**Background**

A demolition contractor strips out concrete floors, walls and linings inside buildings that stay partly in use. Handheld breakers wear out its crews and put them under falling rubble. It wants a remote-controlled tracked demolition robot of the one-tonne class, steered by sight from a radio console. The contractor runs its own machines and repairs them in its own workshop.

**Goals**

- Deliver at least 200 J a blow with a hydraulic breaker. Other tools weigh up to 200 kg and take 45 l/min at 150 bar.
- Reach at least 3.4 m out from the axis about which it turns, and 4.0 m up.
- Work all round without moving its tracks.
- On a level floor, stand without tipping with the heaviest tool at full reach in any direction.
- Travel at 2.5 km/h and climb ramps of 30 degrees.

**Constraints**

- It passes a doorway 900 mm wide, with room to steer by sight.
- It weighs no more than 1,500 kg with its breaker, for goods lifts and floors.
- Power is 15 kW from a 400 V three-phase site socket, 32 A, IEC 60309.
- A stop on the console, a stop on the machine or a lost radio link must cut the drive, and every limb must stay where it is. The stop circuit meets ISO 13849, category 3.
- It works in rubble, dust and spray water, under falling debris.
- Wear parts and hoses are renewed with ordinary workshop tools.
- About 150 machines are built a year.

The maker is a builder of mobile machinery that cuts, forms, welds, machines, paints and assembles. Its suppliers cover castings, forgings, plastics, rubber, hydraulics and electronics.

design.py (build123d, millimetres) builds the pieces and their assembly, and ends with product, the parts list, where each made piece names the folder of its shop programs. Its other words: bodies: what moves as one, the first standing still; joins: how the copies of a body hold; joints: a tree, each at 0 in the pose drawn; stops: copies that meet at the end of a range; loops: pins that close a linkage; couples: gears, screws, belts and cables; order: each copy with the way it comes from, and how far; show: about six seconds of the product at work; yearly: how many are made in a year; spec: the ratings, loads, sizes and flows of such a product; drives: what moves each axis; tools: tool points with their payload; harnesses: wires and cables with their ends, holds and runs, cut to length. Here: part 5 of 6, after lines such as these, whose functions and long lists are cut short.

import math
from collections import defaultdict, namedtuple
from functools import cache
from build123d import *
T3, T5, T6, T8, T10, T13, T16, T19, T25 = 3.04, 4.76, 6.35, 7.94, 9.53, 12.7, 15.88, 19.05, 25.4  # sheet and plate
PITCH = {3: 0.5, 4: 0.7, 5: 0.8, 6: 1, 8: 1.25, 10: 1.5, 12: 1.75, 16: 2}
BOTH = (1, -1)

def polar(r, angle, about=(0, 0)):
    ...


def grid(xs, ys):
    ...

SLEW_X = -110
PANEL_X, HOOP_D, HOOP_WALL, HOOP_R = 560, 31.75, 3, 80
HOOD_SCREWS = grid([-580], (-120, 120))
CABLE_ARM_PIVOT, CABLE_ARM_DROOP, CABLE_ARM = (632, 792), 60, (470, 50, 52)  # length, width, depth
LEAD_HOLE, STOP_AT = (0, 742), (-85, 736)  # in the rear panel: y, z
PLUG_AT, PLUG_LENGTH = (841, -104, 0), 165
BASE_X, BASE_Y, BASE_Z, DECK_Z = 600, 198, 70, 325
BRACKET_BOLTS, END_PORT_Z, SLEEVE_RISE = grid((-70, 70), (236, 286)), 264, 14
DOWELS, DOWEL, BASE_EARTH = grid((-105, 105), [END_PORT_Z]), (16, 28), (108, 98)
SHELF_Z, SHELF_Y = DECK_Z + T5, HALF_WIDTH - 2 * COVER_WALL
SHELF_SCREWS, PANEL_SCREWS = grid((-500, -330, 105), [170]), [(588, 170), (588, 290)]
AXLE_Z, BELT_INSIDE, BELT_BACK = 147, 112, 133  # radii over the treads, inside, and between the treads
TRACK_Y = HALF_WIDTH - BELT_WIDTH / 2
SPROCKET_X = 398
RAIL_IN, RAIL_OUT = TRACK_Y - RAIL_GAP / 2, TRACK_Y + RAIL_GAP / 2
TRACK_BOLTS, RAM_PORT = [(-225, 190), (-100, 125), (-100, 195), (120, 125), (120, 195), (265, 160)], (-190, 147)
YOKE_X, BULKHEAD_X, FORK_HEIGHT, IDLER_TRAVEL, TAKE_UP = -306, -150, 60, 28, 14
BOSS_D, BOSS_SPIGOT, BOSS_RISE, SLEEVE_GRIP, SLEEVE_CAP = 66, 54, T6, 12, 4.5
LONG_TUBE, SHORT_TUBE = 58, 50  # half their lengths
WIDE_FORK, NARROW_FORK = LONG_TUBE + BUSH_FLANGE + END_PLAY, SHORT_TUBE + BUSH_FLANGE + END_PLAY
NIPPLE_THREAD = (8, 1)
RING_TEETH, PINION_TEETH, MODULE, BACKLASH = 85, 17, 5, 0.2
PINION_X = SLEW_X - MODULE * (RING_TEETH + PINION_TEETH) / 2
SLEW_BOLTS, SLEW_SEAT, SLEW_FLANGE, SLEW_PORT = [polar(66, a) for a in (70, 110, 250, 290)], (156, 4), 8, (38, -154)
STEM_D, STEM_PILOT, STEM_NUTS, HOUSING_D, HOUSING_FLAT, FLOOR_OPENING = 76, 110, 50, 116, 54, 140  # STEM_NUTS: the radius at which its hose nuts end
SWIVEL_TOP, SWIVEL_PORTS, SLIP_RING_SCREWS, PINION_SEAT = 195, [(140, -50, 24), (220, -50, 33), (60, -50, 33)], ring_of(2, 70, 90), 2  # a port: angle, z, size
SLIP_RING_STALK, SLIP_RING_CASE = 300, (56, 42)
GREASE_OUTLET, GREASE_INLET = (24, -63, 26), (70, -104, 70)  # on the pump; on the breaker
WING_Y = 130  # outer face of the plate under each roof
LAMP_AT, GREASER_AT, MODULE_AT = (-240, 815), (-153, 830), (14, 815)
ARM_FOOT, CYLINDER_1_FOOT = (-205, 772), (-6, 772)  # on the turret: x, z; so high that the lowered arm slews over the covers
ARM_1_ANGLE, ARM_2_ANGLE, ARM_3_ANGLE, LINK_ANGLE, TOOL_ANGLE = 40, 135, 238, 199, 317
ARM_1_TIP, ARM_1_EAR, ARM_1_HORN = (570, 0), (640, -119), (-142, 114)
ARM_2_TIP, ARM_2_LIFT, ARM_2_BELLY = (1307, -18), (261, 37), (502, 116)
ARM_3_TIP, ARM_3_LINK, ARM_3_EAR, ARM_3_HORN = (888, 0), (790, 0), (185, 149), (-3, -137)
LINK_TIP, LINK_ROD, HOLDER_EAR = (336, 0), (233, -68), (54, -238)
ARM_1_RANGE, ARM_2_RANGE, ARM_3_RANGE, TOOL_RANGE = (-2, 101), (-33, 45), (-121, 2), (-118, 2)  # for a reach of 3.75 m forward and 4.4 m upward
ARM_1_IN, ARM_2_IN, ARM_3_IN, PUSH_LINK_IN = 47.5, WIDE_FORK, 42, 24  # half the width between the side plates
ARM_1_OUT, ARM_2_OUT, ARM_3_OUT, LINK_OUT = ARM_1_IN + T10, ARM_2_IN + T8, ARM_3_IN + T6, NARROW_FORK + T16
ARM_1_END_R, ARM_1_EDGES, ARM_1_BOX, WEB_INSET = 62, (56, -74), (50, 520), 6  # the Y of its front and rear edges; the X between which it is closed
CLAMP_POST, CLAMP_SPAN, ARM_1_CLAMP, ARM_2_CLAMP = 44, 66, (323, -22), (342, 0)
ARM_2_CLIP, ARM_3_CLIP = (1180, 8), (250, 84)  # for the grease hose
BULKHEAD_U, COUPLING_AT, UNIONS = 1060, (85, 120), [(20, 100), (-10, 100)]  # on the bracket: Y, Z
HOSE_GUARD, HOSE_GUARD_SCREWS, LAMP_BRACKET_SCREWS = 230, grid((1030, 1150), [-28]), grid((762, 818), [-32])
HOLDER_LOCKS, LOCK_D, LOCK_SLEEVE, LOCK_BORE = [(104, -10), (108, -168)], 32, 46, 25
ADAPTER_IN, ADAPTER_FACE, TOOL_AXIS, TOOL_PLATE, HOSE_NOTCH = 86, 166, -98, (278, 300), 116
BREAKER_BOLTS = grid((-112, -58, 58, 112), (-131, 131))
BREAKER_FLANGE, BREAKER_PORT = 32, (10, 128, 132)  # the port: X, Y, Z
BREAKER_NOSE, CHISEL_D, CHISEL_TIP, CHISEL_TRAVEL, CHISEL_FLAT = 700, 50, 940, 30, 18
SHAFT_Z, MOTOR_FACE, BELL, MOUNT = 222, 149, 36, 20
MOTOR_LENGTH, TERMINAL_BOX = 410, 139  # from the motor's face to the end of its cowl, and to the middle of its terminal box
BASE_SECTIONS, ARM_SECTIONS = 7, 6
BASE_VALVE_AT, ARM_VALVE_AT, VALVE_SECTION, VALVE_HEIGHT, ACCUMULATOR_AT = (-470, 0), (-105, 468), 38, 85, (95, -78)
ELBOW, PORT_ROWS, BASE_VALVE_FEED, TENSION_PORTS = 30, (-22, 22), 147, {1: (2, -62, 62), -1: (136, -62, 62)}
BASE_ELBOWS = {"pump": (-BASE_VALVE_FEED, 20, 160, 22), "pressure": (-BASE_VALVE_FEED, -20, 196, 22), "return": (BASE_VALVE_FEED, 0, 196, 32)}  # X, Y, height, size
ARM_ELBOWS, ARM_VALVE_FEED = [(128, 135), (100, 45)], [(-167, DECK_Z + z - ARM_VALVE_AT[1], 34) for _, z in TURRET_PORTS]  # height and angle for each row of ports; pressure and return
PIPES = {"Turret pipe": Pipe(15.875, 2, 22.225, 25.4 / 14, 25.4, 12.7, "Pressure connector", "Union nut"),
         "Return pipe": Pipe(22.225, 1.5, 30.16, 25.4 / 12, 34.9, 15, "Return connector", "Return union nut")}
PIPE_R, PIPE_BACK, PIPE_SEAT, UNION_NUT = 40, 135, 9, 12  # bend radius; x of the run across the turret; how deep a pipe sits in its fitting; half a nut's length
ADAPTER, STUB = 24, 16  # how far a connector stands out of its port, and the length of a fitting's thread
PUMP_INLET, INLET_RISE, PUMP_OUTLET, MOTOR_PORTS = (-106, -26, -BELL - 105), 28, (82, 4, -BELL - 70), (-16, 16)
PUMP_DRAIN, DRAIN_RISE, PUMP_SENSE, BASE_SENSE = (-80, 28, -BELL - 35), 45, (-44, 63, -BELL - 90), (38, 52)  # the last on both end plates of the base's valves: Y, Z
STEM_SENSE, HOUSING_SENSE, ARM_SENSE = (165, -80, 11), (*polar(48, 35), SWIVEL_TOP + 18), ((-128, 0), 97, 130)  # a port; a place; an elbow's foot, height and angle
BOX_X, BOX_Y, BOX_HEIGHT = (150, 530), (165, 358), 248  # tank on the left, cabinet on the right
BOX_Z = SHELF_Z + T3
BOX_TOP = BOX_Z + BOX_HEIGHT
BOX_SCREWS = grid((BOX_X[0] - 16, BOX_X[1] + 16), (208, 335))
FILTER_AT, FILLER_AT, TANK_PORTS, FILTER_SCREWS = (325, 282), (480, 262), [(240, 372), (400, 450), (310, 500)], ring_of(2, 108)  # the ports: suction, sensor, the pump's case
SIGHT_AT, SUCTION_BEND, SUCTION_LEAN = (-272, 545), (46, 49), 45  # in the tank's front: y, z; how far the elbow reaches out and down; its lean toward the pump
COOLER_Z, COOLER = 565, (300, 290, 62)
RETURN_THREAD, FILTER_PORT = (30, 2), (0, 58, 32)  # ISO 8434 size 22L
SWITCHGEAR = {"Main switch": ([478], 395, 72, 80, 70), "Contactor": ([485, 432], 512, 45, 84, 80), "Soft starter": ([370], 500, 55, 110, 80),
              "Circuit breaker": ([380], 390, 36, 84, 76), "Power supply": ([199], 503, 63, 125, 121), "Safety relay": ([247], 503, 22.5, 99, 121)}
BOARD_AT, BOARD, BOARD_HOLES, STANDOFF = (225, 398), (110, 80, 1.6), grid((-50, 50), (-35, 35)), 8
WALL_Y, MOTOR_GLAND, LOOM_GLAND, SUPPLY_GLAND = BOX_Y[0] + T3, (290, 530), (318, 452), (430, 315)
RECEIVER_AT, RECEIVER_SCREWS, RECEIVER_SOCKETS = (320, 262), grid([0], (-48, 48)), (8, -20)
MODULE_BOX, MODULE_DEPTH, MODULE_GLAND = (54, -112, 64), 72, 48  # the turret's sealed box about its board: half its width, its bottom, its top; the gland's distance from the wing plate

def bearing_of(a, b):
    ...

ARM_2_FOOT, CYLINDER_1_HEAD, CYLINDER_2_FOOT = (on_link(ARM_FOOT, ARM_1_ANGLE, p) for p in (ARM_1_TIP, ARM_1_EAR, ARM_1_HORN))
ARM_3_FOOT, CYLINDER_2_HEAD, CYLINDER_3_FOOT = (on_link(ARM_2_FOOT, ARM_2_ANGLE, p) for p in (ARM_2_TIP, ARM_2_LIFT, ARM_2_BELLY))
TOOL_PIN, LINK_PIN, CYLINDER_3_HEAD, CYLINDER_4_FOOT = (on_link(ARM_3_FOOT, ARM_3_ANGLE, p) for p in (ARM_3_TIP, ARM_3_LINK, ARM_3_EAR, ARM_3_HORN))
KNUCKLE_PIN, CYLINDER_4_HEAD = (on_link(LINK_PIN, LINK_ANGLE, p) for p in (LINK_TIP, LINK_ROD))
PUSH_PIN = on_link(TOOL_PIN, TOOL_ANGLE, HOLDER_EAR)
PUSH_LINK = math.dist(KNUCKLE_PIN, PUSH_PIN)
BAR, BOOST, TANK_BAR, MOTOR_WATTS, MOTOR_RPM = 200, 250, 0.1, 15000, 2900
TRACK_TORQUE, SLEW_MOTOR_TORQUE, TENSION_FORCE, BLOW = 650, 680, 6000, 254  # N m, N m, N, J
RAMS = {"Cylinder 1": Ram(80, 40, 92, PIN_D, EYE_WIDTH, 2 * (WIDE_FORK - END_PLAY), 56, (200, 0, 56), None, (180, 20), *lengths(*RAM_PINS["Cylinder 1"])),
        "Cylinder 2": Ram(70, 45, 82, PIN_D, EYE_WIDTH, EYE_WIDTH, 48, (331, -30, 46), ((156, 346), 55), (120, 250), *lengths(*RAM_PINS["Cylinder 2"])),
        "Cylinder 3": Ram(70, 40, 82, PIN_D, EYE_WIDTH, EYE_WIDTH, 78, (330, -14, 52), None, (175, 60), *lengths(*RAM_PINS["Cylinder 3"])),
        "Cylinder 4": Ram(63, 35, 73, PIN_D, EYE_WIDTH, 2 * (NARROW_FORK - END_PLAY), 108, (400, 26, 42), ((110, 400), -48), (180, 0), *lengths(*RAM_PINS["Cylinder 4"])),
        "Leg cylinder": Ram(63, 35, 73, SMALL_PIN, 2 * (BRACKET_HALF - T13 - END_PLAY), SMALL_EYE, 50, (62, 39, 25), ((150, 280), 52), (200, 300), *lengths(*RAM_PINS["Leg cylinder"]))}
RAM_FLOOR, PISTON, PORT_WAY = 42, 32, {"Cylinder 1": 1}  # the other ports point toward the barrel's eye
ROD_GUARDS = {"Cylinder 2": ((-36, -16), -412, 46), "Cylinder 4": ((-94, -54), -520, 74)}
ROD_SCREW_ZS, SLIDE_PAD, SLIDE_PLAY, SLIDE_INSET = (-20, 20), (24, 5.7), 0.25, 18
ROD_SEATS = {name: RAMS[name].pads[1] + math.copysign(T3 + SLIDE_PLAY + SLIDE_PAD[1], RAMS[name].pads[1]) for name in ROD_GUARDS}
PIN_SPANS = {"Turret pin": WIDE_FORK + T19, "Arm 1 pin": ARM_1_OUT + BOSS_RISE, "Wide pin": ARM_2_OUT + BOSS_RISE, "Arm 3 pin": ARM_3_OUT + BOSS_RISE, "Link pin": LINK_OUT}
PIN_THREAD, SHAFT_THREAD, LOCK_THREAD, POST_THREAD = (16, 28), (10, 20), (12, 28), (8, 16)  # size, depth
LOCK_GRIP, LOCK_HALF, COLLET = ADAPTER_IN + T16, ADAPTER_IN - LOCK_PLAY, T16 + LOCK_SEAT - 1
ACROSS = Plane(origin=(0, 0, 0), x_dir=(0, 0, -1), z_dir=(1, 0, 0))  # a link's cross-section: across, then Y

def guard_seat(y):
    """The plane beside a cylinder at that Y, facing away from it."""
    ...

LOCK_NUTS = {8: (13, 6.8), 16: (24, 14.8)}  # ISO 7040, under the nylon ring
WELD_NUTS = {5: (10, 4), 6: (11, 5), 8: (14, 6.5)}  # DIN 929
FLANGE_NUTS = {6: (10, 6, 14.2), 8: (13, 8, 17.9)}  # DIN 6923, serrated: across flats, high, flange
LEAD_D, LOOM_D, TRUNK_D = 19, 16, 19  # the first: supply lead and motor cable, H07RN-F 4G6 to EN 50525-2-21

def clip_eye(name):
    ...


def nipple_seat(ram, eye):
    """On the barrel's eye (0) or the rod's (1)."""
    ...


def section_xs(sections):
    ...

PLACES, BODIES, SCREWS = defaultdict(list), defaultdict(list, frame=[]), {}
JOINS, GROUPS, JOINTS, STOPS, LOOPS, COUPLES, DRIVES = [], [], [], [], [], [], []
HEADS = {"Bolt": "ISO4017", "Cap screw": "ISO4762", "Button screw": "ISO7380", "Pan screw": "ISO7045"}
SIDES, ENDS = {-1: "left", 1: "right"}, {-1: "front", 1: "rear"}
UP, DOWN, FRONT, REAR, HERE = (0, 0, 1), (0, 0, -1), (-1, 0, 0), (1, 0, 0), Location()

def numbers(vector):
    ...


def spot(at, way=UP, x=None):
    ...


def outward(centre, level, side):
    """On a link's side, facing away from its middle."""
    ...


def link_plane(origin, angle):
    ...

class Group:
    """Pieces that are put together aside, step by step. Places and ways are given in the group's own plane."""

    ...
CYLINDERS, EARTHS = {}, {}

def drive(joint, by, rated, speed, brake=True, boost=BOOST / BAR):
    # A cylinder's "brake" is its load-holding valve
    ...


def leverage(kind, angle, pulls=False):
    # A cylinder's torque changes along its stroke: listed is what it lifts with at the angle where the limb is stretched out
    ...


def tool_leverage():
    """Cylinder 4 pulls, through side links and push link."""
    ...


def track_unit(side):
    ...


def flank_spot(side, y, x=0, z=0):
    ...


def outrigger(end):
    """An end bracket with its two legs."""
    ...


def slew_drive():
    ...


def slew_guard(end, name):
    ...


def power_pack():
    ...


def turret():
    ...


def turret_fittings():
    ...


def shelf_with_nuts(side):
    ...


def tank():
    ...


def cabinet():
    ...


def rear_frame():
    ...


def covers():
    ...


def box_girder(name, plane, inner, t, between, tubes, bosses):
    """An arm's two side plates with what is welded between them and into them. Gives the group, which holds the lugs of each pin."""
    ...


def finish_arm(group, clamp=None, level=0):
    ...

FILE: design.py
def arm(cheeks):
    web = lambda x, y: Pos(x, y, 0) * Plane.XZ.location
    (front, rear), (near, far) = ARM_1_EDGES, ARM_1_BOX
    one = box_girder("arm 1", ARM_1, ARM_1_IN, T10, [("Arm 1 web", web(0, front - WEB_INSET)), ("Arm 1 web", web(0, rear + WEB_INSET + T6)),
                                                     *(("Arm 1 bulkhead", ACROSS.offset(x).location) for x in (near + WEB_INSET, far - WEB_INSET - T6))],
                     [((0, 0), LONG_TUBE, 190), (ARM_1_TIP, LONG_TUBE, 0)], [("Arm 1 boss", ARM_1_EAR), ("Arm 1 boss", ARM_1_HORN)])
    finish_arm(one, ARM_1_CLAMP, ARM_1_OUT)

    two = box_girder("arm 2", ARM_2, ARM_2_IN, T8, [("Arm 2 back", HERE), ("Arm 2 web", HERE, (0, 1, 0))], [],
                     [("Fork boss", (0, 0)), ("Fork boss", ARM_2_TIP), ("Arm 2 boss", ARM_2_LIFT), ("Arm 2 boss", ARM_2_BELLY)])
    for way, side in zip(BOTH, two.sides):
        two.put("Coupling bracket", spot((BULKHEAD_U + T6 * (way < 0), 0, 0), (way, 0, 0), (0, 1, 0)), (0, 0, way), weld=side)
    JOINS.append(["Arm 2 web-1", "Arm 2 back-1", "weld"])
    finish_arm(two, ARM_2_CLAMP, ARM_2_OUT)

    three = box_girder("arm 3", ARM_3, ARM_3_IN, T6, [("Arm 3 belly", HERE), ("Arm 3 web", HERE)],
                       [((0, 0), LONG_TUBE, 180), (ARM_3_LINK, SHORT_TUBE, 270), (ARM_3_TIP, SHORT_TUBE, 0)], [("Arm 3 boss", ARM_3_EAR), ("Arm 3 boss", ARM_3_HORN)])
    JOINS.extend(["Arm 3 web-1", other, "weld"] for other in ("Arm 3 belly-1", three.tubes[-1][0]))
    finish_arm(three)
    for group, at, half, turn in ((two, ARM_2_CLIP, ARM_2_OUT, -110), (three, ARM_3_CLIP, ARM_3_OUT, -112)):
        clip = outward(at, half, -1) * Rot(0, 0, turn)
        group.put("Hose clip", clip)
        group.screws("Bolt", 6, 8, clip * Pos(0, 0, 2))
    push = box_girder("push link", link_plane(KNUCKLE_PIN, bearing_of(KNUCKLE_PIN, PUSH_PIN)), PUSH_LINK_IN, T10, [("Push link web", web(0, T6 / 2))],
                      [((0, 0), SHORT_TUBE, 270), ((PUSH_LINK, 0), SHORT_TUBE, 270)], [])
    finish_arm(push)
    holder = Group("tool holder", "tool", TOOL)
    jaws = [holder.put("Holder cheek", Pos(0, 0, -LINK_OUT))]
    sleeves = holder.several("Holder sleeve", HOLDER_LOCKS, travel=60, weld=jaws[0])
    jaws.insert(0, holder.put("Holder cheek", Pos(0, 0, NARROW_FORK), weld=sleeves))

    side_view, fore = machine.within(Plane.XZ, "turret", [(0, 220, 0)]), Group("forearm")
    on_1, on_2 = machine.within(ARM_1, "arm 1"), machine.within(ARM_2, "arm 2")
    on_3, on_links, on_tool = fore.within(ARM_3, "arm 3"), fore.within(link_plane(LINK_PIN, LINK_ANGLE), "side links"), fore.within(TOOL, "tool")
    for group, on, limits in ((one, "turret", ARM_1_RANGE), (two, "arm 1", ARM_2_RANGE), (three, "arm 2", ARM_3_RANGE)):
        group.joint(group.name, on, group.name, range=list(limits))
    on_tool.joint("tool", "arm 3", "tool", range=list(TOOL_RANGE))
    on_links.joint("side links", "arm 3", "side links")
    push.joint("push link", "side links", "push link")
    LOOPS.append({"between": ["push link", "tool"], "at": on_tool.point(HOLDER_EAR), "axis": on_tool.way(UP)})
    rams = [side_view.cylinder(f"cylinder {k + 1}", f"Cylinder {k + 1}", *ends) for k, ends in enumerate((
        ("arm 1", "turret", CYLINDER_1_HEAD, CYLINDER_1_FOOT), ("arm 1", "arm 2", CYLINDER_2_FOOT, CYLINDER_2_HEAD),
        ("arm 2", "arm 3", CYLINDER_3_FOOT, CYLINDER_3_HEAD), ("arm 3", "side links", CYLINDER_4_FOOT, CYLINDER_4_HEAD)))]
    drive("arm 1", rams[0].parts, leverage("Cylinder 1", ARM_1_RANGE[1], pulls=True), 20)
    drive("arm 2", rams[1].parts, leverage("Cylinder 2", ARM_2_RANGE[0]), 25)
    drive("arm 3", rams[2].parts, leverage("Cylinder 3", ARM_3_RANGE[0]), 30)
    drive("tool", rams[3].parts, tool_leverage(), 50)
    rams[1].guard("Cylinder 2 guard", "Cylinder 2")
    rams[1].within(rams[1].plane, "cylinder 2 rod").rod_guard("Cylinder 2 rod guard", "Cylinder 2")
    one.take(rams[1], (0, 1, 0), 150)
    one.expanding_pin("Arm 1 pin", ARM_1_HORN, one.lugs[ARM_1_HORN])

    machine.take(rams[0], UP, 400)
    side_view.expanding_pin("Turret pin", CYLINDER_1_FOOT, cheeks)
    machine.take(one, (-0.3, 0, 1), 450)
    machine.within(Plane.XZ, "turret", [(0, 0, -90), (-300, 0, 0)]).expanding_pin("Turret pin", ARM_FOOT, cheeks)
    on_1.expanding_pin("Arm 1 pin", ARM_1_EAR, one.lugs[ARM_1_EAR])
    machine.take(two, UP, 300)
    on_2.expanding_pin("Wide pin", (0, 0), two.lugs[0, 0])
    on_2.expanding_pin("Wide pin", ARM_2_LIFT, two.lugs[ARM_2_LIFT])
    on_2.take(rams[2], (0, 1, 0), 130)
    on_2.expanding_pin("Wide pin", ARM_2_BELLY, two.lugs[ARM_2_BELLY])

    fore.take(three)
    on_3.take(rams[3], (0, -1, 0), 120)
    on_3.expanding_pin("Arm 3 pin", ARM_3_HORN, three.lugs[ARM_3_HORN])
    on_tool.take(holder, REAR, 130)
    on_tool.expanding_pin("Link pin", (0, 0), jaws)
    on_tool.take(push, (-1, -1, 0), 130)
    on_tool.expanding_pin("Link pin", HOLDER_EAR, jaws)
    links = [on_links.put("Side link", Pos(0, 0, z), (0, 0, way)) for way, z in zip(BOTH, (NARROW_FORK, -LINK_OUT))]
    for centre in ((0, 0), LINK_TIP):
        on_links.expanding_pin("Link pin", centre, links)
    fore.within(rams[3].plane, rams[3].body).guard("Cylinder 4 guard", "Cylinder 4")
    fore.within(rams[3].plane, "cylinder 4 rod").rod_guard("Rod guard", "Cylinder 4", side_pads=True)
    on_links.expanding_pin("Link pin", LINK_ROD, links)

    tool = Group("breaker", "tool", TOOL)
    seat = tool.put("Adapter plate", BREAKER_SEAT * Pos(0, 0, -T16))
    hooks = [tool.put("Adapter cheek", Pos(0, 0, z), FRONT, weld=seat) for z in (ADAPTER_IN, -LOCK_GRIP)]
    parts = tool.unit("Breaker", "Chisel", "chisel", BREAKER_SEAT)
    tool.screws("Bolt", 16, 70, BREAKER_SEAT * outward((0, 0), T16, -1), BREAKER_BOLTS)
    for way in BOTH:
        tool.step([tool.copy("Nut M16", BREAKER_SEAT * Pos(x, y, BREAKER_FLANGE)) for x, y in BREAKER_BOLTS if y * way > 0], path=[numbers(TOOL.x_dir * 30), [0, -60 * way, 0]])
        x, y, z = BREAKER_PORT
        tool.step([tool.copy("Hose end M22", BREAKER_SEAT * outward((x, way * y), -z, -1))], path=[numbers(TOOL.x_dir * -14), [0, -60 * way, 0]])
    tool.joint("chisel", "tool", "chisel", (ADAPTER_FACE + BREAKER_NOSE, TOOL_AXIS), REAR, "slide", range=[-CHISEL_TRAVEL, 0])
    # The breaker's piston strikes the chisel 1,900 times a minute; listed is one blow's energy over the chisel's travel
    drive("chisel", parts, BLOW / CHISEL_TRAVEL * 1000, 1900, brake=False, boost=1)
    on_tool.take(tool, REAR, 300)
    on_tool.several("Lock pin", HOLDER_LOCKS, HERE, 2 * LOCK_GRIP + 5)
    for (lock, sleeve), (way, hook) in grid(zip(HOLDER_LOCKS, sleeves), list(zip(BOTH, hooks))):
        on_tool.put("Lock collet", outward(lock, LOCK_GRIP, way), travel=32, press=[hook, sleeve])  # it slides in, and the pin's cone then spreads it
        on_tool.screws("Bolt", 12, 30, outward(lock, LOCK_GRIP + SLEEVE_CAP, way))
    on_2.take(fore, REAR, 700)
    on_2.expanding_pin("Wide pin", ARM_2_TIP, two.lugs[ARM_2_TIP])
    machine.within(ARM_3, "arm 3").expanding_pin("Arm 3 pin", ARM_3_EAR, three.lugs[ARM_3_EAR])
    hose_fittings(on_2)


def hose_fittings(two):
    for way in BOTH:
        (u0, v), (u1, _) = HOSE_GUARD_SCREWS
        seat = spot(((u0 + u1) / 2, 0, way * ARM_2_OUT), (0, 0, way), (way, 0, 0))
        two.put("Hose guard", seat, (0, -1, 0))
        two.screws("Bolt", 8, 16, seat * Pos(0, v, T5), grid(((u0 - u1) / 2, (u1 - u0) / 2), [0]))
        for piece, size, (v, z), tail in (("Tool coupling", "M22", COUPLING_AT, 34), *(("Bulkhead union", "M16", at, 32) for at in UNIONS)):
            face = spot((BULKHEAD_U + T6, v, way * z), REAR, (0, 1, 0))
            two.put(piece, face, travel=40)
            two.put(f"Bulkhead nut {size}", face * outward((0, 0), T6, -1), travel=35)
            two.put(f"Hose end {size}", face * outward((0, 0), tail - 12, -1), travel=15)
        for piece, (v, z) in zip(("Hose end M16", "Blanking cap"), UNIONS):
            two.put(piece, spot((BULKHEAD_U + T6 + 16, v, way * z), REAR, (0, 1, 0)), travel=15)
    two.put("Lamp bracket", Pos(0, 0, ARM_2_OUT))
    two.screws("Bolt", 8, 16, Pos(0, 0, ARM_2_OUT + T5), LAMP_BRACKET_SCREWS)


ARM_1, ARM_2, ARM_3, TOOL = link_plane(ARM_FOOT, ARM_1_ANGLE), link_plane(ARM_2_FOOT, ARM_2_ANGLE), link_plane(ARM_3_FOOT, ARM_3_ANGLE), link_plane(TOOL_PIN, TOOL_ANGLE)
BREAKER_SEAT = spot((ADAPTER_FACE, TOOL_AXIS, 0), REAR, (0, 1, 0))
CABLE_ARM_PLANE = link_plane(CABLE_ARM_PIVOT, -CABLE_ARM_DROOP)
MOTOR_PLANE = Plane(origin=(MOTOR_FACE, 0, SHAFT_Z), x_dir=(0, 1, 0), z_dir=REAR)
SLEW_MOTOR_PLANE = Plane((PINION_X, 0, DECK_Z - SLEW_SEAT[1] + SLEW_FLANGE))
SUCTION = Plane(spot((TANK_PORTS[0][0], -BOX_Y[0], TANK_PORTS[0][1]), (0, 1, 0), DOWN) * Rot(0, 0, SUCTION_LEAN))
COOLER_PLANE = Plane(origin=(PANEL_X, 0, COOLER_Z), x_dir=(0, -1, 0), z_dir=FRONT)
BASE_VALVE = Plane(origin=(*BASE_VALVE_AT, BASE_Z), x_dir=(0, -1, 0), z_dir=UP)
ARM_VALVE = Plane(origin=(ARM_VALVE_AT[0], WIDE_FORK + T19, ARM_VALVE_AT[1]), x_dir=FRONT, z_dir=(0, 1, 0))
GREASER = Plane(flank_spot(-1, WING_Y, SLEW_X + GREASER_AT[0], GREASER_AT[1]))
MODULE_PLANE, PAST_POST = Plane(flank_spot(-1, WING_Y, SLEW_X + MODULE_AT[0], MODULE_AT[1])), [(20, 0, -20), (0, 200, 0)]

machine = Group("machine")


def put_together():
    machine.put("Base")
    seat = Plane((*BASE_EARTH, DECK_Z), (1, 1, 0), UP)
    EARTHS["base"] = machine.put("Earth screw", seat.offset(1).location, travel=14), seat
    slew_drive()
    power_pack()
    for side in SIDES:
        track_unit(side)
    for side, box in zip(SIDES, (tank, cabinet)):
        machine.take(shelf_with_nuts(side), (0, side, 0), 240)
        machine.screws("Bolt", 8, 16, Pos(0, 0, SHELF_Z), [(x, side * y) for x, y in SHELF_SCREWS])
        machine.take(box(), UP, 100)
        machine.screws("Bolt", 8, 16, Pos(0, 0, BOX_Z), [(x, side * y) for x, y in BOX_SCREWS])
    slew_guard(-1, "Pinion guard")
    slew_guard(1, "Ring guard")
    cheeks = turret()
    outrigger(-1)
    machine.step([machine.copy("Front hood")], path=[[0, 0, 50], [0, -650, 0]])
    machine.screws("Bolt", 8, 12, Pos(0, 0, DECK_Z + T3), HOOD_SCREWS)
    arm(cheeks)
    turret_fittings()
    rear_frame()
    outrigger(1)
    plug = Group("plug", "cable arm")
    plug.step([plug.copy("Supply plug", Pos(*PLUG_AT)), plug.copy("Plug gland", Pos(*PLUG_AT))])
    machine.take(plug, REAR, 80)
    covers()


put_together()


HOSES, ON_BENCH = [], {"after": "Accumulator-1"}  # ends that go on before the belly plate is lifted; their other ends are reached through its hatch
DN6, DN8, DN12, DN19, DN25, THIN = 11.5, 15, 22, 27, 35, 8


def end(on, by, at, out, **words):
    return {"on": on, "by": by, "at": numbers(at), "out": numbers(out), **words}


def hold(at, along, **words):
    return {"at": numbers(at), "along": numbers(along), **words}


def clip_hold(name, k=1):
    plane, (x, z) = Plane(PLACES[name][k - 1]), clip_eye(name)
    return hold(plane.from_local_coords((x, 0, z)), plane.y_dir, by=f"{name}-{k}")


def fitting(on, plane, at, way):
    return end(on, "fitting", plane.from_local_coords(Vector(*at)), (plane.from_local_coords(Vector(*way)) - plane.origin).normalized())


def ferrule(name, k=1):
    return fitting(f"{name}-{k}", Plane(PLACES[name][k - 1]), (0, 0, 58), UP)


def on_side(side, *points):
    return [[x, side * y, z] for x, y, z in points]


def hose_run(places, start, points, stop, slack=0, straight=0, **words):
    """It is as long as an even curve through its points, with some slack; straight: how far it runs straight out of a fitting."""
    first, last = ([Vector(*p["at"])] + ([Vector(*p["at"]) + Vector(*p["out"]) * straight] if straight and "out" in p else []) for p in (places[start], places[stop]))
    length = Edge.make_spline([*first, *(Vector(*p) for p in points), *last[::-1]]).length + slack
    return {"via": [start, 5 * math.ceil(length / 5), *map(list, points), stop], **words}


def hose(name, d, a, points, b, after, slack=0, clip=None, **words):
    """clip: how many of its points come before a clip, and the clip."""
    ends, holds = {"a": a, "b": b}, {"clip": clip[1]} if clip else {}
    spans = [("a", points[:clip[0]], "clip", 0), ("clip", points[clip[0]:], "b", slack)] if clip else [("a", points, "b", slack)]
    HOSES.append({"name": f"{name[0].upper()}{name[1:]} hose", "after": after, "ends": ends, "holds": holds, "runs": [hose_run(ends | holds, *span, d, **words) for span in spans],
                  "cables": [{"kind": "black hydraulic hose", "d": d, "from": "a", "to": "b"}]})


def cylinder_port(name, z):
    unit, ram, way = CYLINDERS[name]
    return fitting(unit.parts[0], unit.plane, (*ram.port[:2], z * ram.port[2]), (way, 0, 0))


def base_port(at, way=UP):
    """All work ports lie under the opening in the deck, and are tightened with a crowfoot spanner from above once the belly plate is up."""
    return fitting("Base valve bank-1", BASE_VALVE, at, way)


def work_port(y, row):
    return base_port((-y, row, VALVE_HEIGHT + 18))


def pump_elbow(port, rise):
    way = Vector(0, *polar(1, rise)[::-1])
    return fitting("Pump-1", MOTOR_PLANE, Vector(port) + way * ELBOW, way) | ON_BENCH


def stem_port(angle, level, _):
    return fitting("Swivel stem-1", Plane((SLEW_X, 0, DECK_Z)), (*polar(STEM_NUTS, angle), level), polar(1, angle))


def supply_hoses():
    swivel = [stem_port(*port) for port in SWIVEL_PORTS]
    valves = {name: base_port((x, y + ELBOW, high), (0, 1, 0)) | ON_BENCH for name, (x, y, high, _) in BASE_ELBOWS.items()}
    inlet, outlet = pump_elbow(PUMP_INLET, INLET_RISE), pump_elbow(PUMP_OUTLET, 180)
    hose("suction", DN25, ferrule("Hose end M36"), [(106, -113, 251)], inlet, "@tank")
    hose("pump", DN12, outlet, [(-150, 96, 230), (-290, 136, 232)], valves["pump"], "Accumulator-1")
    for name, d, side, port in zip(("pressure", "return"), (DN12, DN19), BOTH, swivel):
        hose(f"base {name}", d, valves[name], on_side(side, (-335, 138, 269), (-235, 96, 274)), port, "@belly plate")
    hose("cooler", DN19, swivel[2], [(-25, 104, 276), (50, 124, 277), (135, 126, 282), (230, 128, 335), (330, 130, 415)], ferrule("Hose end M30", 2), "@rear frame")
    hose("filter", DN19, ferrule("Hose end M30", 3), [(356, 104, 674), (324, 26, 651), (324, -80, 634)], ferrule("Hose end M30"), "@rear frame")


def control_hoses():
    """The highest load pressure goes from the arm's valves through the swivel and the base's valves to the pump's regulator; the pump's case drains into the tank."""
    deck, (foot, high, angle) = Plane((SLEW_X, 0, DECK_Z)), ARM_SENSE
    drain, sense = pump_elbow(PUMP_DRAIN, DRAIN_RISE), fitting("Pump-1", MOTOR_PLANE, PUMP_SENSE, FRONT) | ON_BENCH
    left, right = (base_port((side * BASE_VALVE_FEED, *BASE_SENSE), (0, 1, 0)) | ON_BENCH for side in BOTH)
    hose("turret sense", THIN, fitting("Arm valve bank-1", ARM_VALVE, (*polar(ELBOW, angle, foot), high), polar(1, angle)), [(66, 150, 545), (66, 104, 556), (92, 74, 560), (70, 36, 575), (-30, 28, 592)],
         fitting("Swivel housing-1", deck, HOUSING_SENSE, REAR), "Arm valve bank-1")
    hose("base sense", THIN, stem_port(*STEM_SENSE), [(-202, 40, 215), (-215, 70, 140), (-300, 115, 114)], right, "@belly plate")
    hose("pump sense", THIN, left, [(-300, -115, 114), (-140, -72, 130), (-62, -90, 225), (-12, -98, 283)], sense, "Accumulator-1")
    hose("case drain", DN8, drain, [(150, -76, 330), (200, -58, 405), (252, -22, 468)], ferrule("Hose end M22"), "@tank")


# A leg's hoses lie in a loop inside the bracket, which pays out as the cylinder swings. For each end, upper and lower port: slack and way
LEG_LOOPS = {(-1, 1): (65, [(677, 25, 274), (724, 20, 297), (737, 37, 327), (699, 68, 349), (693, 87, 389)]),
             (-1, -1): (0, [(685, 21, 253), (706, 25, 249), (742, 27, 296), (742, 41, 358), (739, 86, 383)]),
             (1, 1): (20, [(672, 25, 267), (726, 35, 279), (739, 40, 320), (714, 64, 356), (692, 90, 390)]),
             (1, -1): (20, [(682, 28, 239), (715, 39, 234), (746, 42, 292), (733, 60, 345), (744, 90, 383)])}


def chassis_hoses(side):
    """From the middle of the valve bank outward: slew, front leg, track, rear leg."""
    name, k = SIDES[side], 1 + (side > 0)
    hose(f"slew {name}", DN6, work_port(0, PORT_ROWS[side > 0]), on_side(side, (-441 + 14 * side, 28 + 6 * side, 260), (-365, 68, 284), (-287, 52, 255), (-275, 26, 198)),
         fitting("Slew motor-1", SLEW_MOTOR_PLANE, (SLEW_PORT[0], side * MOTOR_PORTS[1], SLEW_PORT[1]), REAR), "@belly plate")
    hose(f"{name} tension", THIN, base_port(TENSION_PORTS[side], (-side, 0, 0)),
         on_side(side, *[(-530, 118, 128)] * (side > 0), (-498, 163, 120), (-440, 173, 120), (-300, 164, 130), (-228, 160, 143), (RAM_PORT[0], 195, RAM_PORT[1])),
         end(f"Tension barrel-{k}", "fitting", (RAM_PORT[0], side * (TRACK_Y - 46), RAM_PORT[1]), (0, -side, 0), after=f"Tension barrel-{k}"), f"@{name} track frame")
    for line, row, up in zip("AB", PORT_ROWS, BOTH):
        hose(f"{name} track {line}", DN8, work_port(side * 2 * VALVE_SECTION, row), on_side(side, (-372, 78, 236 + 10 * up), (-240, 108, 180 + 10 * up), (-100, 138, 135 + 9 * up), (200, 156, 140 + 10 * up)),
             end(f"Travel motor-{k}", "fitting", (SPROCKET_X - 50, side * (RAIL_IN - 74), AXLE_Z + up * MOTOR_PORTS[1]), FRONT, after=f"Travel motor-{k}"), f"@{name} track frame")
        aft = [(-385, 116, 226 + 10 * up), (-240, 150, 190 + 7 * up), (10, 160, 176 + 7 * up), (200, 162, 190 + 7 * up), (470, 162, 250 + 12 * up), (550, 124, END_PORT_Z + 15 * up), (566, 60, END_PORT_Z + 15 * up)]
        for toward, section, level, way in ((-1, 1, -up, [(-522, 26, END_PORT_Z - 3 - 15 * up)]), (1, 3, up, aft)):
            leg, z, (slack, loop) = f"{ENDS[toward]} {name} leg", END_PORT_Z + 15 * level, LEG_LOOPS[toward, level]
            hose(f"{leg} {line}", DN6, work_port(side * section * VALVE_SECTION, row),
                 on_side(side, *way, (toward * 590, 22, z), (toward * 625, 22, z), *((toward * x, y, high) for x, y, high in loop)),
                 cylinder_port(f"{leg} cylinder", -toward * side * level), f"@{ENDS[toward]} outrigger", slack)


ARM_LINES = {"cylinder 1": DN8, "extra": DN8, "cylinder 4": DN8, "cylinder 3": DN8, "tool": DN12, "cylinder 2": DN8}  # the valve's sections, from the rear


def arm_hoses(side):
    """Each side of the arm carries one hose of each function; the left those that extend."""
    name, right, (high, angle) = SIDES[side], side > 0, ARM_ELBOWS[side > 0]
    on_bracket = lambda on, at, u: fitting(on, ARM_2, (BULKHEAD_U + T6 + u, at[0], -side * at[1]), (u, 0, 0))
    starts = {line: fitting("Arm valve bank-1", ARM_VALVE, (*polar(ELBOW, angle, (x, PORT_ROWS[right])), high), polar(1, angle)) for line, x in zip(ARM_LINES, section_xs(ARM_SECTIONS))}
    stops = {"cylinder 3": cylinder_port("cylinder 3", -side), "tool": on_bracket(f"Hose end M22-{4 + right}", COUPLING_AT, -80),
             "cylinder 4": on_bracket(f"Hose end M16-{1 + 3 * right}", UNIONS[0], -78), "extra": on_bracket(f"Hose end M16-{2 + 3 * right}", UNIONS[1], -78)}

    def crossing(rise):
        """The left hoses pass behind the turret's cheeks."""
        return [] if right else [(x, y, z + rise) for x, y, z in ((115, -40, 610), (88, 80, 600), (-25, 150, 550))]

    for k, rise, way in ((1, 36, [*[(-210, 150, 620)] * right, (-310, 110, 670), (-305, 98, 810), (-205, 94, 865), (-20, 88, 852), (135, 66, 874)]),
                         (2, -36, [*[(-240, 150, 560)] * right, (-325, 112, 620), (-375, 100, 760), (-340, 84, 868), (-235, 54, 925)])):
        hose(f"{name} cylinder {k}", DN8, starts[f"cylinder {k}"], on_side(side, *crossing(rise), *way), cylinder_port(f"cylinder {k}", -side), "Lamp bracket-1",
             clip=None if right else (3, clip_hold("Loom clip", 3 + k)))
    holds = {f"clamp {k}": hold(plane.from_local_coords((*at, -side * (half + CLAMP_POST / 2))), plane.x_dir, by=f"Clamp liner-{4 * k - 2 + 2 * right}")
             for k, plane, at, half in ((1, ARM_1, ARM_1_CLAMP, ARM_1_OUT), (2, ARM_2, ARM_2_CLAMP, ARM_2_OUT))}
    holds |= {"gather": hold((-260, 160, 640), (-0.7, -0.25, 0.7)) if right else hold((45, 140, 605), (0.7, -0.7, 0.2)), "spread": hold((-253, side * 96, 1603), ARM_2.x_dir)}
    if right:
        starts["grease"], stops["grease"] = fitting("Grease pump-1", GREASER, GREASE_OUTLET, (0, -1, 0)), fitting("Breaker-1", HAMMER_PLANE, GREASE_INLET, (0, -1, 0))
        holds |= {f"clip {k}": clip_hold("Hose clip", k) for k in (1, 2)}
        holds["wrap"] = hold(Vector(*holds["clip 2"]["at"]) + Vector(*holds["clip 2"]["along"]) * 20, holds["clip 2"]["along"])
    ends = {f"{line} feed": starts[line] for line in stops} | stops

    def run(start, points, stop, slack=0, **words):
        return hose_run(ends | holds, start, on_side(side, *points), stop, slack, **words)

    runs = [*(run(f"{line} feed", [], "gather", 3 if right else 10) for line in stops if line in ARM_LINES),
            run("gather", [*crossing(0), *[(-160, 160, 550), (-275, 130, 570)] * (not right), (-368, 102, 715), (-395, 100, 840), (-335, 100, 925), (-185, 92, 940), (-50, 84, 922)], "clamp 1", 10, cover="sleeve"),
            run("clamp 1", [(165, 104, 1055), (204, 110, 1150), (178, 104, 1233), (100, 106, 1303)], "clamp 2", cover="spiral"),
            run("clamp 2", [], "spread", cover="spiral"), run("clamp 2", [(-240, 80, 1560), (-360, 58, 1598)], "cylinder 3", 5), run("spread", [], "tool", 5),
            *(run("spread", [], line, cover="yellow sleeve") for line in ("cylinder 4", "extra"))]
    if right:
        runs += [run("grease feed", [(-190, -140, 690), (-10, -108, 660), (62, 0, 680), (-10, 108, 680), (-190, 150, 590)], "gather", 10),
                 run("spread", [(-470, 80, 1775), (-556, 72, 1850)], "clip 1", 8), run("clip 1", [(-700, 80, 1995), (-772, 72, 1930)], "clip 2", 120),
                 ["clip 2", 20, "wrap"], run("wrap", [(-770, 110, 1660), (-770, 140, 1460), (-815, 145, 1335), (-960, 175, 1190)], "grease", 120, cover="spiral")]
    HOSES.append({"name": f"{name} arm hoses".capitalize(), "after": "Grease pump-1", "ends": ends, "holds": holds, "runs": runs,
                  "cables": [{"kind": "black hydraulic hose", "d": ARM_LINES.get(line, THIN), "from": f"{line} feed", "to": line} for line in stops]})
    hose(f"{name} tilt", DN8, on_bracket(f"Hose end M16-{3 + 3 * right}", UNIONS[0], 74), on_side(side, (-735, 100, 2065), (-850, 92, 2085), (-890, 84, 1970), (-935, 50, 1872)),
         cylinder_port("cylinder 4", -side), "Lamp bracket-1", cover="yellow sleeve")
    x, y, z = BREAKER_PORT
    loop = ([(-930, 140, 2075), (-985, 150, 1950), (-912, 150, 1700), (-925, 150, 1470), (-1075, 150, 1300), (-1108, 131, 1176)] if right else
            [(-935, 134, 2095), (-1053, 140, 2020), (-1335, 145, 1705), (-1470, 148, 1500), (-1460, 150, 1300), (-1290, 145, 1205), (-1122, 131, 1162)])
    hose(f"{name} tool", DN12, on_bracket(f"Tool coupling-{1 + right}", COUPLING_AT, 342), on_side(side, *loop), fitting(f"Hose end M22-{2 + right}", HAMMER_PLANE, (x, -side * y, z - 58), DOWN), "Lamp bracket-1")


HAMMER_PLANE = Plane(TOOL.location * BREAKER_SEAT)
supply_hoses()
control_hoses()
for hand in SIDES:
    chassis_hoses(hand)
    arm_hoses(hand)


# ================================================================ Wiring
PHASES = {"L1": "brown", "L2": "black", "L3": "grey"}
# Net, colour, amps, in the order of the M12 plug's pins: CiA 303 for the receiver, IEC 60947-5-2 for the sensor
BUS = [("VBUS", "brown", 1.4), ("CANH", "white", 0.05), ("GND", "blue", 3.5), ("CANL", "black", 0.05), ("VARM", "grey", 2.1)]
RADIO = [("AUX", "brown", 0.1), ("GND", "blue", 0.1), ("CANH", "white", 0.05), ("CANL", "black", 0.05)]
SENSOR = [("AUX", "brown", 0.02), ("TEMP", "white", 0.02), ("GND", "blue", 0.02), ("LEVEL", "black", 0.02)]
CORE_COLOURS = ("white brown green yellow grey pink blue red black violet grey-pink red-blue white-green brown-green white-yellow yellow-brown "
                "white-grey grey-brown white-pink pink-brown white-blue brown-blue white-red brown-red").split()  # DIN 47100
VALVE_NETS = [net for k in range(1, BASE_SECTIONS + 1) for net in (f"FEED{k}", f"COIL{2 * k - 1}", f"COIL{2 * k}")] + ["VCOIL", "COIL15", None]  # the last coil is the tension valve's
MOTOR_AMPS, COIL_AMPS, OUTWARD, INWARD = 28, 0.35, (0, 1, 0), (0, -1, 0)


def gland_hold(k, name="Cable gland"):
    plane = Plane(PLACES[name][k - 1])
    return hold(plane.offset(10).origin, plane.z_dir, by=f"{name}-{k}")


def terminals(name, level, k=1, row=REAR, pitch=12):
    """A row of screw terminals on the upper or lower shoulder of a device; at level 0, on its front."""
    xs, z, _, height, depth = SWITCHGEAR[name]
    return end(f"{name}-{k}", "ferrule", (xs[k - 1], WALL_Y + depth - 12 * abs(level), z + level * (height / 2 - 9)), OUTWARD, row=list(row), pitch=pitch)


def earth(name):
    stud, seat = EARTHS[name]
    return end(stud, "ring M6", seat.origin, seat.x_dir, row=numbers(seat.z_dir))


def bond(name, after, length, points, stop=None, size=6):
    """An earth wire from its own stud on the cabinet."""
    return {"name": f"{name.capitalize()} earth", "after": after, "ends": {"a": earth(f"for {name}"), "b": stop or earth(name)}, "runs": [["a", length, *points, "b"]],
            "wires": [["PE", "a.1", "b.1", f"{size} mm2 green-yellow flex"]]}


def sockets(board, *refs, **words):
    return {ref: {"board": f"Control board-{board}", "ref": ref, "keyed": "label", **words} for ref in refs}


def phase_wires(start, stop, size=6, amps=MOTOR_AMPS, count=3):
    return [[net, f"{start}.{k}", f"{stop}.{k}", f"{size} mm2 {colour} 600 V", amps] for k, (net, colour) in enumerate(PHASES.items(), 1) if k <= count]


def control_wires(colour, amps, *wires):
    return [[*wire.split(), f"0.5 mm2 {colour} 600 V", amps] for wire in wires]


def cable(kind, start, stop, cores, first=1):
    return {"kind": kind, "from": start, "to": stop, "cores": [[net, str(k + 1), str(k + first), colour, amps] for k, (net, colour, amps) in enumerate(cores)]}


def power_cable(start, stop):
    return cable("4x6 rubber cable H07RN-F 750 V", start, stop, [*((net, colour, MOTOR_AMPS) for net, colour in PHASES.items()), ("PE", "green-yellow", 0)]) | {"d": LEAD_D}


def valve_cable(cores):
    return cable(f"{cores}x0.25 cable", "J2", "valve", [(net, colour, COIL_AMPS) for net, colour in zip(VALVE_NETS[:cores], CORE_COLOURS) if net])


def bus_cable():
    return cable("5x0.5 screened cable", "J4", "ring", BUS)


def load_cable(output, stop, amps):
    return cable("2x0.5 cable", f"J{4 + output}", stop, [("AUX" if output == 2 else "VLOAD", "brown", amps), (f"LOAD{output}", "blue", amps)])


def link(name, start, stop, length, *wire):
    """Wires that arch from one device of the cabinet to the next."""
    a, b = terminals(*start), terminals(*stop)
    crown = (Vector(*a["at"]) + Vector(*b["at"])) / 2 + (0, 45 + abs(a["at"][1] - b["at"][1]) / 2, 0)
    return {"name": name, "after": "Control board-1", "ends": {"a": a, "b": b}, "runs": [["a", length, numbers(crown), "b"]], "wires": phase_wires("a", "b", *wire)}


def lamp_lead(k, side):
    return end(f"Work lamp-{k}", "lead", (SLEW_X + LAMP_AT[0] - 8, side * (WING_Y + 24), LAMP_AT[1] - 38), DOWN)


def valve_plug(on, plane, **words):
    return end(on, "M23 26", plane.from_local_coords((0, 122, 40)), plane.y_dir, **words)

HARNESSES = [
    {"name": "Supply lead", "after": "@plug",
     "ends": {"plug": end("Supply plug-1", "mould", Vector(PLUG_AT) + (0, 0, PLUG_LENGTH), UP, drawn="Plug gland-1"), "strip": hold((*SUPPLY_GLAND, BOX_TOP - 50), DOWN, by="strip"),
              "switch": terminals("Main switch", -1), "earth": earth("for supply")},
     "holds": {"arm": clip_hold("Lead clip"), "panel": gland_hold(3), "roof": gland_hold(1)},
     "runs": [["plug", 340, [842, -85, 230], [846, -30, 295], [850, -2, 355], [848, -5, 420], "arm", 448, [780, -12, 515], [710, -9, 525], [665, -6, 575], [675, -3, 650], [650, 0, 720],
               "panel", 480, [480, 50, 730], [440, 200, 715], [430, 300, 670], "roof", 60, "strip"],
              {"via": ["strip", 230, [470, 300, 400], "switch"], "cover": "ties"}, ["strip", 310, [428, 305, 420], [424, 240, 368], [424, 188, 378], "earth"]],
     "cables": [power_cable("plug", "strip")], "wires": [*phase_wires("strip", "switch"), ["PE", "strip.4", "earth.1", "6 mm2 green-yellow"]]},
    link("Switch to contactor", ("Main switch", 1), ("Contactor", -1), 110),
    link("Contactor to contactor", ("Contactor", 1), ("Contactor", 1, 2), 115),
    link("Contactor to starter", ("Contactor", -1, 2), ("Soft starter", -1), 120),
    link("Switch to breaker", ("Main switch", 0), ("Circuit breaker", -1), 150, 2.5, 0.8, 2),
    link("Breaker to power supply", ("Circuit breaker", 1), ("Power supply", 1), 305, 1, 0.8, 2),
    {"name": "Motor cable", "after": "@plug",
     "ends": {"starter": terminals("Soft starter", 1), "earth": earth("for motor"), "strip": hold((MOTOR_GLAND[0], WALL_Y + 40, MOTOR_GLAND[1]), OUTWARD, by="strip"),
              "motor": end("Electric motor-1", "lead", MOTOR_PLANE.from_local_coords((0, 212, TERMINAL_BOX)), UP)},
     "holds": {"wall": gland_hold(2)},
     "runs": [["motor", 210, [289, 35, 511], "wall", 55, "strip"], {"via": ["strip", 165, [330, 286, 540], "starter"], "cover": "ties"}, ["strip", 240, [302, 262, 490], [318, 190, 492], "earth"]],
     "cables": [power_cable("strip", "motor")], "wires": [*phase_wires("starter", "strip"), ["PE", "earth.1", "strip.4", "6 mm2 green-yellow"]]},
    bond("power supply", "Control board-1", 300, [[274, 215, 496], [268, 310, 474], [215, 335, 488]], terminals("Power supply", 0), 1.5),
    bond("door", "@cabinet door", 300, [[335, 215, 412], [345, 290, 375], [385, 330, 365]]),
    bond("base", "@cabinet", 135, [[150, 146, 352]]),
    bond("rear panel", "@rear frame", 165, [[520, 250, 610]]),
    {"name": "Board supply", "after": "Control board-1", "ends": {"supply": terminals("Power supply", -1), "relay": terminals("Safety relay", -1, pitch=5), **sockets(1, "J1")},
     "holds": {"fork": hold((232, 312, 408), (0.4, 0, -1))},
     "runs": [["supply", 80, "fork"], ["relay", 85, [244, 310, 450], "fork"], {"via": ["fork", 165, [258, 275, 362], "J1"], "cover": "twisted"}],
     "wires": [["VIN", "supply.1", "J1.1", "0.75 mm2 red 600 V", 4.2], ["GND", "supply.3", "J1.2", "0.75 mm2 blue 600 V", 4.4], ["GND", "supply.4", "J1.4", "0.75 mm2 blue 600 V", 4.4],
               ["VIN", "supply.2", "relay.1", "0.75 mm2 red 600 V", 4.6], ["VSAFE", "relay.2", "J1.3", "0.75 mm2 orange 600 V", 4.6]]},
    {"name": "Chassis loom", "after": "@plug",
     "ends": {**sockets(1, "J2", "J3", "J4", "J5", "J6", "J8", fitted_in_place=True), "valve": valve_plug("Base valve bank-1", BASE_VALVE, **ON_BENCH),
              "K1": terminals("Contactor", 0, pitch=8), "K2": terminals("Contactor", 0, 2, pitch=8), "relay": terminals("Safety relay", 0, row=UP, pitch=5), "feed": terminals("Safety relay", 1, pitch=5),
              "ring": end("Slip ring core-1", "M12 power 5", (SLEW_X, 0, DECK_Z + SWIVEL_TOP - SLIP_RING_STALK), DOWN),
              **{name: end("Radio receiver-1", plug, (RECEIVER_AT[0] - 62, RECEIVER_AT[1] + y, BOX_TOP + 18), FRONT) for name, plug, y in zip(("receiver", "radio"), ("M12 5", "M12 8"), RECEIVER_SOCKETS)},
              "sensor": end("Oil sensor-1", "M12 4", (TANK_PORTS[1][0], 56 - BOX_Y[0], TANK_PORTS[1][1]), OUTWARD),
              "fan": end("Oil cooler-1", "lead", COOLER_PLANE.offset(COOLER[2] + 62).origin, FRONT),
              "stop": end("Stop contact block-1", "ferrule", (PANEL_X - 44, *STOP_AT), FRONT, row=list(OUTWARD), pitch=7)},
     "holds": {"board": hold((250, 265, 410), REAR), "inside": hold((LOOM_GLAND[0], 215, LOOM_GLAND[1]), INWARD), "outside": hold((LOOM_GLAND[0], 125, LOOM_GLAND[1]), INWARD),
               "switchgear": hold((320, 305, 480), (0, 0.6, 0.8)), "gland": gland_hold(1, "Loom gland"), "rear clip": clip_hold("Loom clip", 2), "front clip": clip_hold("Loom clip")},
     "runs": [*([ref, length, "board"] for ref, length in {"J2": 75, "J3": 110, "J4": 110, "J5": 85, "J6": 85, "J8": 105}.items()), {"via": ["board", 99, "inside", 62, "gland", 29, "outside"], "cover": "tape"},
              *({"via": via, "cover": "ties"} for via in (["inside", 105, "switchgear"], ["switchgear", 245, [400, 338, 500], [470, 320, 510], "K1"], ["switchgear", 160, [385, 310, 508], "K2"],
                                                          ["switchgear", 135, [282, 342, 503], "relay"], ["switchgear", 160, [282, 340, 533], "feed"])),
              ["outside", 225, [380, 20, 450], "sensor"], ["outside", 245, [350, 30, 540], "fan"], ["outside", 400, [265, 80, 480], [195, 125, 570], [170, 225, 599], "receiver"],
              {"via": ["outside", 455, [350, 70, 540], [395, -30, 690], "stop"], "cover": "sleeve"}, {"via": ["outside", 335, [275, 88, 485], [225, 130, 572], [195, 205, 599], "radio"], "cover": "sleeve"},
              {"via": ["outside", 580, [260, 80, 430], [160, 78, 355], [126, 92, 285], [128, 122, 200], [116, 132, 108], "rear clip", 100, "front clip"], "cover": "tape"},
              ["front clip", 290, [-178, 80, 95], "valve"], ["front clip", 215, [-112, 85, 100], "ring"]],
     "cables": [valve_cable(len(VALVE_NETS)), bus_cable(), cable("4x0.25 screened cable", "J3", "receiver", RADIO, first=2), load_cable(1, "fan", 2), cable("4x0.25 cable", "J8", "sensor", SENSOR)],
     "wires": [*control_wires("red", 0.2, "AUX J6.1 feed.1", "AUX J6.3 feed.3", "AUX J6.5 feed.4", "CLOSE1 relay.7 K1.1", "CLOSE2 relay.8 K2.1"),
               *control_wires("blue", 0.2, "GND J6.6 feed.2", "LOAD2 K1.2 J6.2", "LOAD2 K2.2 J6.4"),
               *control_wires("orange", 0.03, "S11 relay.1 stop.1", "STOP1 stop.2 radio.1", "S12 radio.2 relay.2"),
               *control_wires("violet", 0.03, "S21 relay.3 stop.3", "STOP2 stop.4 radio.3", "S22 radio.4 relay.4"),
               *control_wires("white", 0.03, "S33 relay.5 K1.3", "OPEN1 K1.4 K2.3", "OPEN2 K2.4 radio.5", "S34 radio.6 relay.6")]},
    {"name": "Turret loom", "after": "Control board-2",
     "ends": {**sockets(2, "J2", "J4", "J5", "J6", "J7", fitted_in_place=True), "valve": valve_plug("Arm valve bank-1", ARM_VALVE), "left lamp": lamp_lead(1, -1), "right lamp": lamp_lead(2, 1),
              "ring": end("Slip ring case-1", "lead", (SLEW_X + SLIP_RING_CASE[0] / 2, 0, DECK_Z + SWIVEL_TOP + 28), REAR),
              "greaser": end("Grease pump-1", "lead", GREASER.from_local_coords((-15, -45, 20)), DOWN)},
     "holds": {"gland": gland_hold(2, "Loom gland"), "module": hold(MODULE_PLANE.from_local_coords((0, MODULE_BOX[1] - 40, MODULE_GLAND)), DOWN), "cheek": clip_hold("Loom clip", 3), "wing": clip_hold("Cable clip")},
     "runs": [*([ref, length, "gland"] for ref, length in {"J2": 185, "J4": 100, "J5": 175, "J6": 160, "J7": 145}.items()), {"via": ["gland", 30, "module", 265, [-85, -140, 580], [-45, -98, 520], "cheek"], "cover": "tape"},
              ["module", 370, [-160, -160, 625], [-290, -150, 660], "left lamp"], ["module", 295, [-160, -160, 635], [-255, -148, 690], "greaser"],
              ["cheek", 320, [85, -84, 515], [105, -40, 522], [30, 0, 540], "ring"], ["cheek", 625, [98, -85, 520], [135, -15, 535], [60, 95, 575], [-20, 104, 690], [-75, 115, 715], "valve"],
              ["cheek", 735, [92, -85, 522], [120, 0, 545], [30, 95, 600], [-180, 105, 660], [-270, 135, 740], "wing", 205, [-295, 150, 825], [-312, 165, 770], [-335, 160, 745], "right lamp"]],
     "cables": [valve_cable(3 * ARM_SECTIONS), bus_cable(), load_cable(1, "left lamp", 0.42), load_cable(2, "right lamp", 0.42), load_cable(3, "greaser", 0.4)]},
]


# ================================================================ Materials, finishes and what is bought
ORANGE, DARK, GREY, YELLOW, BLACK, ZINC = "#d9541e paint", "#34373b paint", "#4a5058 paint", "#e8c414 paint", "black paint", "zinc steel"
S355, S235, C45, CRMO = "structural steel S355", "mild steel S235", "steel C45", "alloy steel 42CrMo4"


def made(material, finish, *names):
    return {name: {"folder": name.lower().replace(" ", "_"), "material": material, "finish": finish} for name in names}


def bought(what, material, finish, grams, *threads):
    return {"bought": what, "material": material, "finish": finish, "grams": grams, **({"threads": sum(threads, [])} if threads else {})}


def thread(male, d, start, end, centres=((0, 0),), plane=Plane.XY, pitch=None):
    return [{"male": male, "d": d, "pitch": pitch or PITCH.get(d, 1.5), "from": numbers(plane.from_local_coords((*c, start))), "to": numbers(plane.from_local_coords((*c, end)))} for c in centres]


def pipe_fittings(pipe, size, *grams):
    studs = (thread(True, pipe.thread, *span, pitch=pipe.pitch) for span in ((0, -pipe.stud), (ADAPTER - STUB, ADAPTER)))
    return {pipe.connector: bought(f"flareless straight thread connector SAE J514 for {size}, with its O-ring", "steel", ZINC, grams[0], *studs),
            pipe.nut: bought(f"flareless union nut with ferrule SAE J514 for {size}", "steel", ZINC, grams[1], thread(False, pipe.thread, -UNION_NUT, 0, pitch=pipe.pitch))}


def cylinder_pieces(name):
    ram = RAMS[name]
    what = f"hydraulic cylinder {ram.bore}/{ram.rod} x {ram.open - ram.closed} with load-holding valve and eyes bored H7, {BOOST} bar"
    steel = lambda d, length: round(math.pi / 4 * d ** 2 * length * 0.00785)
    pads = thread(False, 8, -ram.pads[1], math.copysign(10, ram.pads[1]) - ram.pads[1], grid(ram.pads[0], [0]), Plane.XZ) if ram.pads else []
    rod_pad = thread(False, 8, 0, -16, grid(ROD_GUARDS[name][0], ROD_SCREW_ZS), guard_seat(ROD_SEATS[name])) if name in ROD_GUARDS else []
    greased = [thread(False, NIPPLE_THREAD[0], 0, -7, plane=nipple_seat(ram, eye), pitch=NIPPLE_THREAD[1]) for eye in (0, 1)]
    return {f"{name} barrel": bought(what, "steel", GREY, steel(ram.tube, ram.closed - ram.neck) - steel(ram.bore, ram.open - ram.closed + PISTON), pads, greased[0]),
            f"{name} rod": bought(what, "steel", "chrome", steel(ram.rod, ram.closed) + steel(ram.bore, PISTON), rod_pad, greased[1])}


TRAVEL_MOTOR, TENSION_RAM = "hydraulic hub motor 230 cm3 with spring-applied brake and release valve", f"hydraulic track tension cylinder 40/28 x {IDLER_TRAVEL + TAKE_UP}"
SLEWING_RING = f"four-point ball slewing bearing, sealed, with pilots and two grease ways, {RING_TEETH} outer teeth of module {MODULE} in 42CrMo4, induction-hardened to 55 HRC"
SLEW_MOTOR = "hydraulic orbital motor 250 cm3 with spring-applied brake 960 N m, release and shock valves"
SWIVEL, SLIP_RING = "hydraulic swivel joint, hollow, with passages of 12 mm for pressure, 19 mm for return and 4 mm for load sensing", "slip ring 5 x 10 A"
MOTOR, PUMP = "three-phase induction motor 15 kW 400 V 2900 rpm, IEC 132M B34, with hollow keyed shaft 19.05 for a close-coupled pump", "load-sensing axial piston pump 18 cm3 with power limiter, 250 bar, SAE A"
SWITCH, HANDLE = "main switch 3-pole 400 V 32 A with short-circuit trip and overload trip set to 28 A", "rotary switch handle with detents and 6 mm square shaft"
OIL_COOLER, HAMMER, PLUG = "oil cooler for 100 l/min, with bypass valve and fan motor 24 V 48 W", "hydraulic breaker: percussion cylinder 254 J, 45 l/min, with moil point 50", "plug IEC 60309 32 A 400 V 3P+E"

PIECES = {
    **made("cast steel", DARK, "Base"),
    **made(S355, DARK, "Belly plate", "Belly hatch", "Left shelf", "Right shelf", "Inner rail", "Outer rail", "Track roof", "Ram bulkhead", "Track spacer", "Cover post", "Fork arm", "Fork yoke", "Fork shoe", "Idler hub",
           "Bracket plate", "Bracket foot", "Bracket lid", "Bracket sleeve", "Leg", "Leg boss", "Leg cylinder boss", "Foot tube", "Foot sole", "Foot lug", "Foot stop", "Foot block",
           "Turret floor", "Turret cheek", "Turret web", "Roof post", "Left roof", "Right roof", "Wing plate", "Holder cheek", "Holder sleeve", "Clamp bar", "Lamp bracket"),
    **made(S235, DARK, "Leg guard", "Bracket cover", "Pinion guard", "Pinion guard wall", "Ring guard", "Ring guard wall", "Guard foot",
           "Hoop", "Rear panel", "Front hood", "Cable arm", "Cable arm lug", "Turret band", "Turret shroud", "Left roof rail", "Right roof rail",
           "Box floor", "Tank floor", "Tank baffle", "Cleaning ring", "Cleaning cover", "Module hood", "Module wall", "Module frame", "Module lid",
           "Tank hood", "Tank inner wall", "Tank outer wall", "Filter ring", "Tank port", "Cabinet hood", "Cabinet wall", "Door frame", "Cabinet door"),
    **made(S235, GREY, "Left track cover", "Right track cover", "Top panel", "Top rib", "Front bow", "Rear bow", "Cylinder 2 guard", "Cylinder 4 guard", "Rod guard", "Cylinder 2 rod guard", "Hose guard"),
    **made(S355, GREY, "Adapter cheek", "Adapter plate"),
    **made(S355, ORANGE, "Arm 1 side", "Arm 1 web", "Arm 1 bulkhead", "Arm 1 boss", "Arm 2 side", "Arm 2 back", "Arm 2 web", "Arm 2 boss", "Fork boss", "Coupling bracket", "Clamp post",
           "Arm 3 side", "Arm 3 belly", "Arm 3 web", "Arm 3 boss", "Long pivot tube", "Short pivot tube", "Side link", "Push link side", "Push link web"),
    "Bracket tube": {"folder": "long_pivot_tube", "material": S355, "finish": DARK},
    **made(CRMO, "steel", *PIN_SPANS, "Leg cylinder pin", "Foot pin", "Lock pin"),  # from quenched and tempered bar
    **made(CRMO, "blackened steel", "Pin sleeve", "Lock collet"),
    **made(C45, "blackened steel", "Track roller", "Wheel shaft", "Dust cap"),
    **made(S355, ZINC, "Cable arm pin"),
    **made(S235, ZINC, *PIPES),
    **made("rubber NBR", "black rubber", "Cleaning gasket", "Clamp liner"),
    **made("wear steel 450 HB", DARK, "Sprocket", "Idler disc"),
    **made("case-hardening steel 16MnCr5", "steel", "Slew pinion"),
    **made("phosphor bronze", "bronze", "Pivot bush", "Eye bush", "Small bush", "Slide pad"),
    **made("aluminium 6061-T6", "aluminium", "Bell housing"),
    **made("ASA", "#e0581e plastic", "Left side cover", "Right side cover"),
    **made("ASA", "#3c3f44 plastic", "Left nose cover", "Right nose cover", "Skirt", "Seam strap", "Left tail cover", "Right tail cover", "Cover catch"),
    **made("foam", "black rubber", "Door gasket", "Module gasket", "Swivel seal"),  # closed-cell chloroprene
    **made("FR4", "green", "Control board"),
    **{name: {"bought": f"{HEADS[head]} M{d}x{length} with locking patch"} | ({"finish": "blackened steel"} if d == PIN_THREAD[0] else {}) for name, (head, d, length) in SCREWS.items()},
    **{f"Nut M{d}": {"bought": f"ISO7040 M{d}"} for d in LOCK_NUTS},
    **{f"Weld nut M{d}": bought(f"weld nut DIN 929 M{d}", "steel", "steel", d - 3, thread(False, d, 0, high)) for d, (_, high) in WELD_NUTS.items()},
    **{f"Flange nut M{d}": bought(f"serrated flange lock nut DIN 6923 M{d}", "steel", ZINC, 2 * d - 9, thread(False, d, 0, d)) for d in FLANGE_NUTS},
    **{f"Bulkhead nut M{d}": bought(f"bulkhead locknut M{d}x1.5, ISO 8434", "steel", ZINC, d, thread(False, d, 0, 8, pitch=1.5)) for d in (16, 22)},
    **{f"Hose end M{d}": bought(f"crimped hose fitting with swivel nut M{d}x{pitch}", "steel", ZINC, 6 * d, thread(False, d, 0, 12, pitch=pitch)) for d, pitch in ((16, 1.5), (22, 1.5), RETURN_THREAD, (36, 2))},
    "Large washer": bought("large washer 8.4 x 24 x 2, ISO 7093", "steel", "blackened steel", 6),
    "Washer M10": {"bought": "ISO7089 M10"},
    "Washer M12": {"bought": "ISO7089 M12"},
    "Blanking cap": bought("blanking cap M16x1.5, ISO 8434", "steel", ZINC, 32, thread(False, 16, 0, 12, pitch=1.5)),
    "Bearing inner ring": {"bought": "BEARING 6204"},
    "Bearing outer ring": {"bought": "BEARING 6204"},
    "Lip seal": bought("rotary shaft seal 30 x 47 x 7 with dust lip, DIN 3760 AS", "rubber NBR", "black rubber", 12),
    "Circlip": {**bought("shaft circlip DIN 471 30 x 1.5, groove 28.6 x 1.6", "spring steel", "blackened steel", 3.2), "flexible": True},
    "Pinion circlip": {**bought("shaft circlip DIN 471 40 x 1.75, groove 37.5 x 1.85", "spring steel", "blackened steel", 6), "flexible": True},
    "Grease nipple": bought("cone-headed grease nipple M8x1", "steel", ZINC, 4.4, thread(True, 8, 0, -5.5, pitch=1)),
    "Standoff": bought("brass board spacer M3 x 8 with stud", "brass", "brass", 1.8, thread(True, 3, 0, -6), thread(False, 3, STANDOFF, STANDOFF - 6)),
    "Dowel": bought(f"grooved pin {DOWEL[0]} x {DOWEL[1]}, knurled over half its length", "steel", "steel", 43),
    "Coach bolt": bought("cup square bolt DIN 603 M8 x 25", "steel", ZINC, 15, thread(True, 8, -5, -25)),
    "Star knob": bought("star knob DIN 6336, 40 mm, with steel nut M8", "PA6", "black plastic", 22, thread(False, 8, 0, 17)),
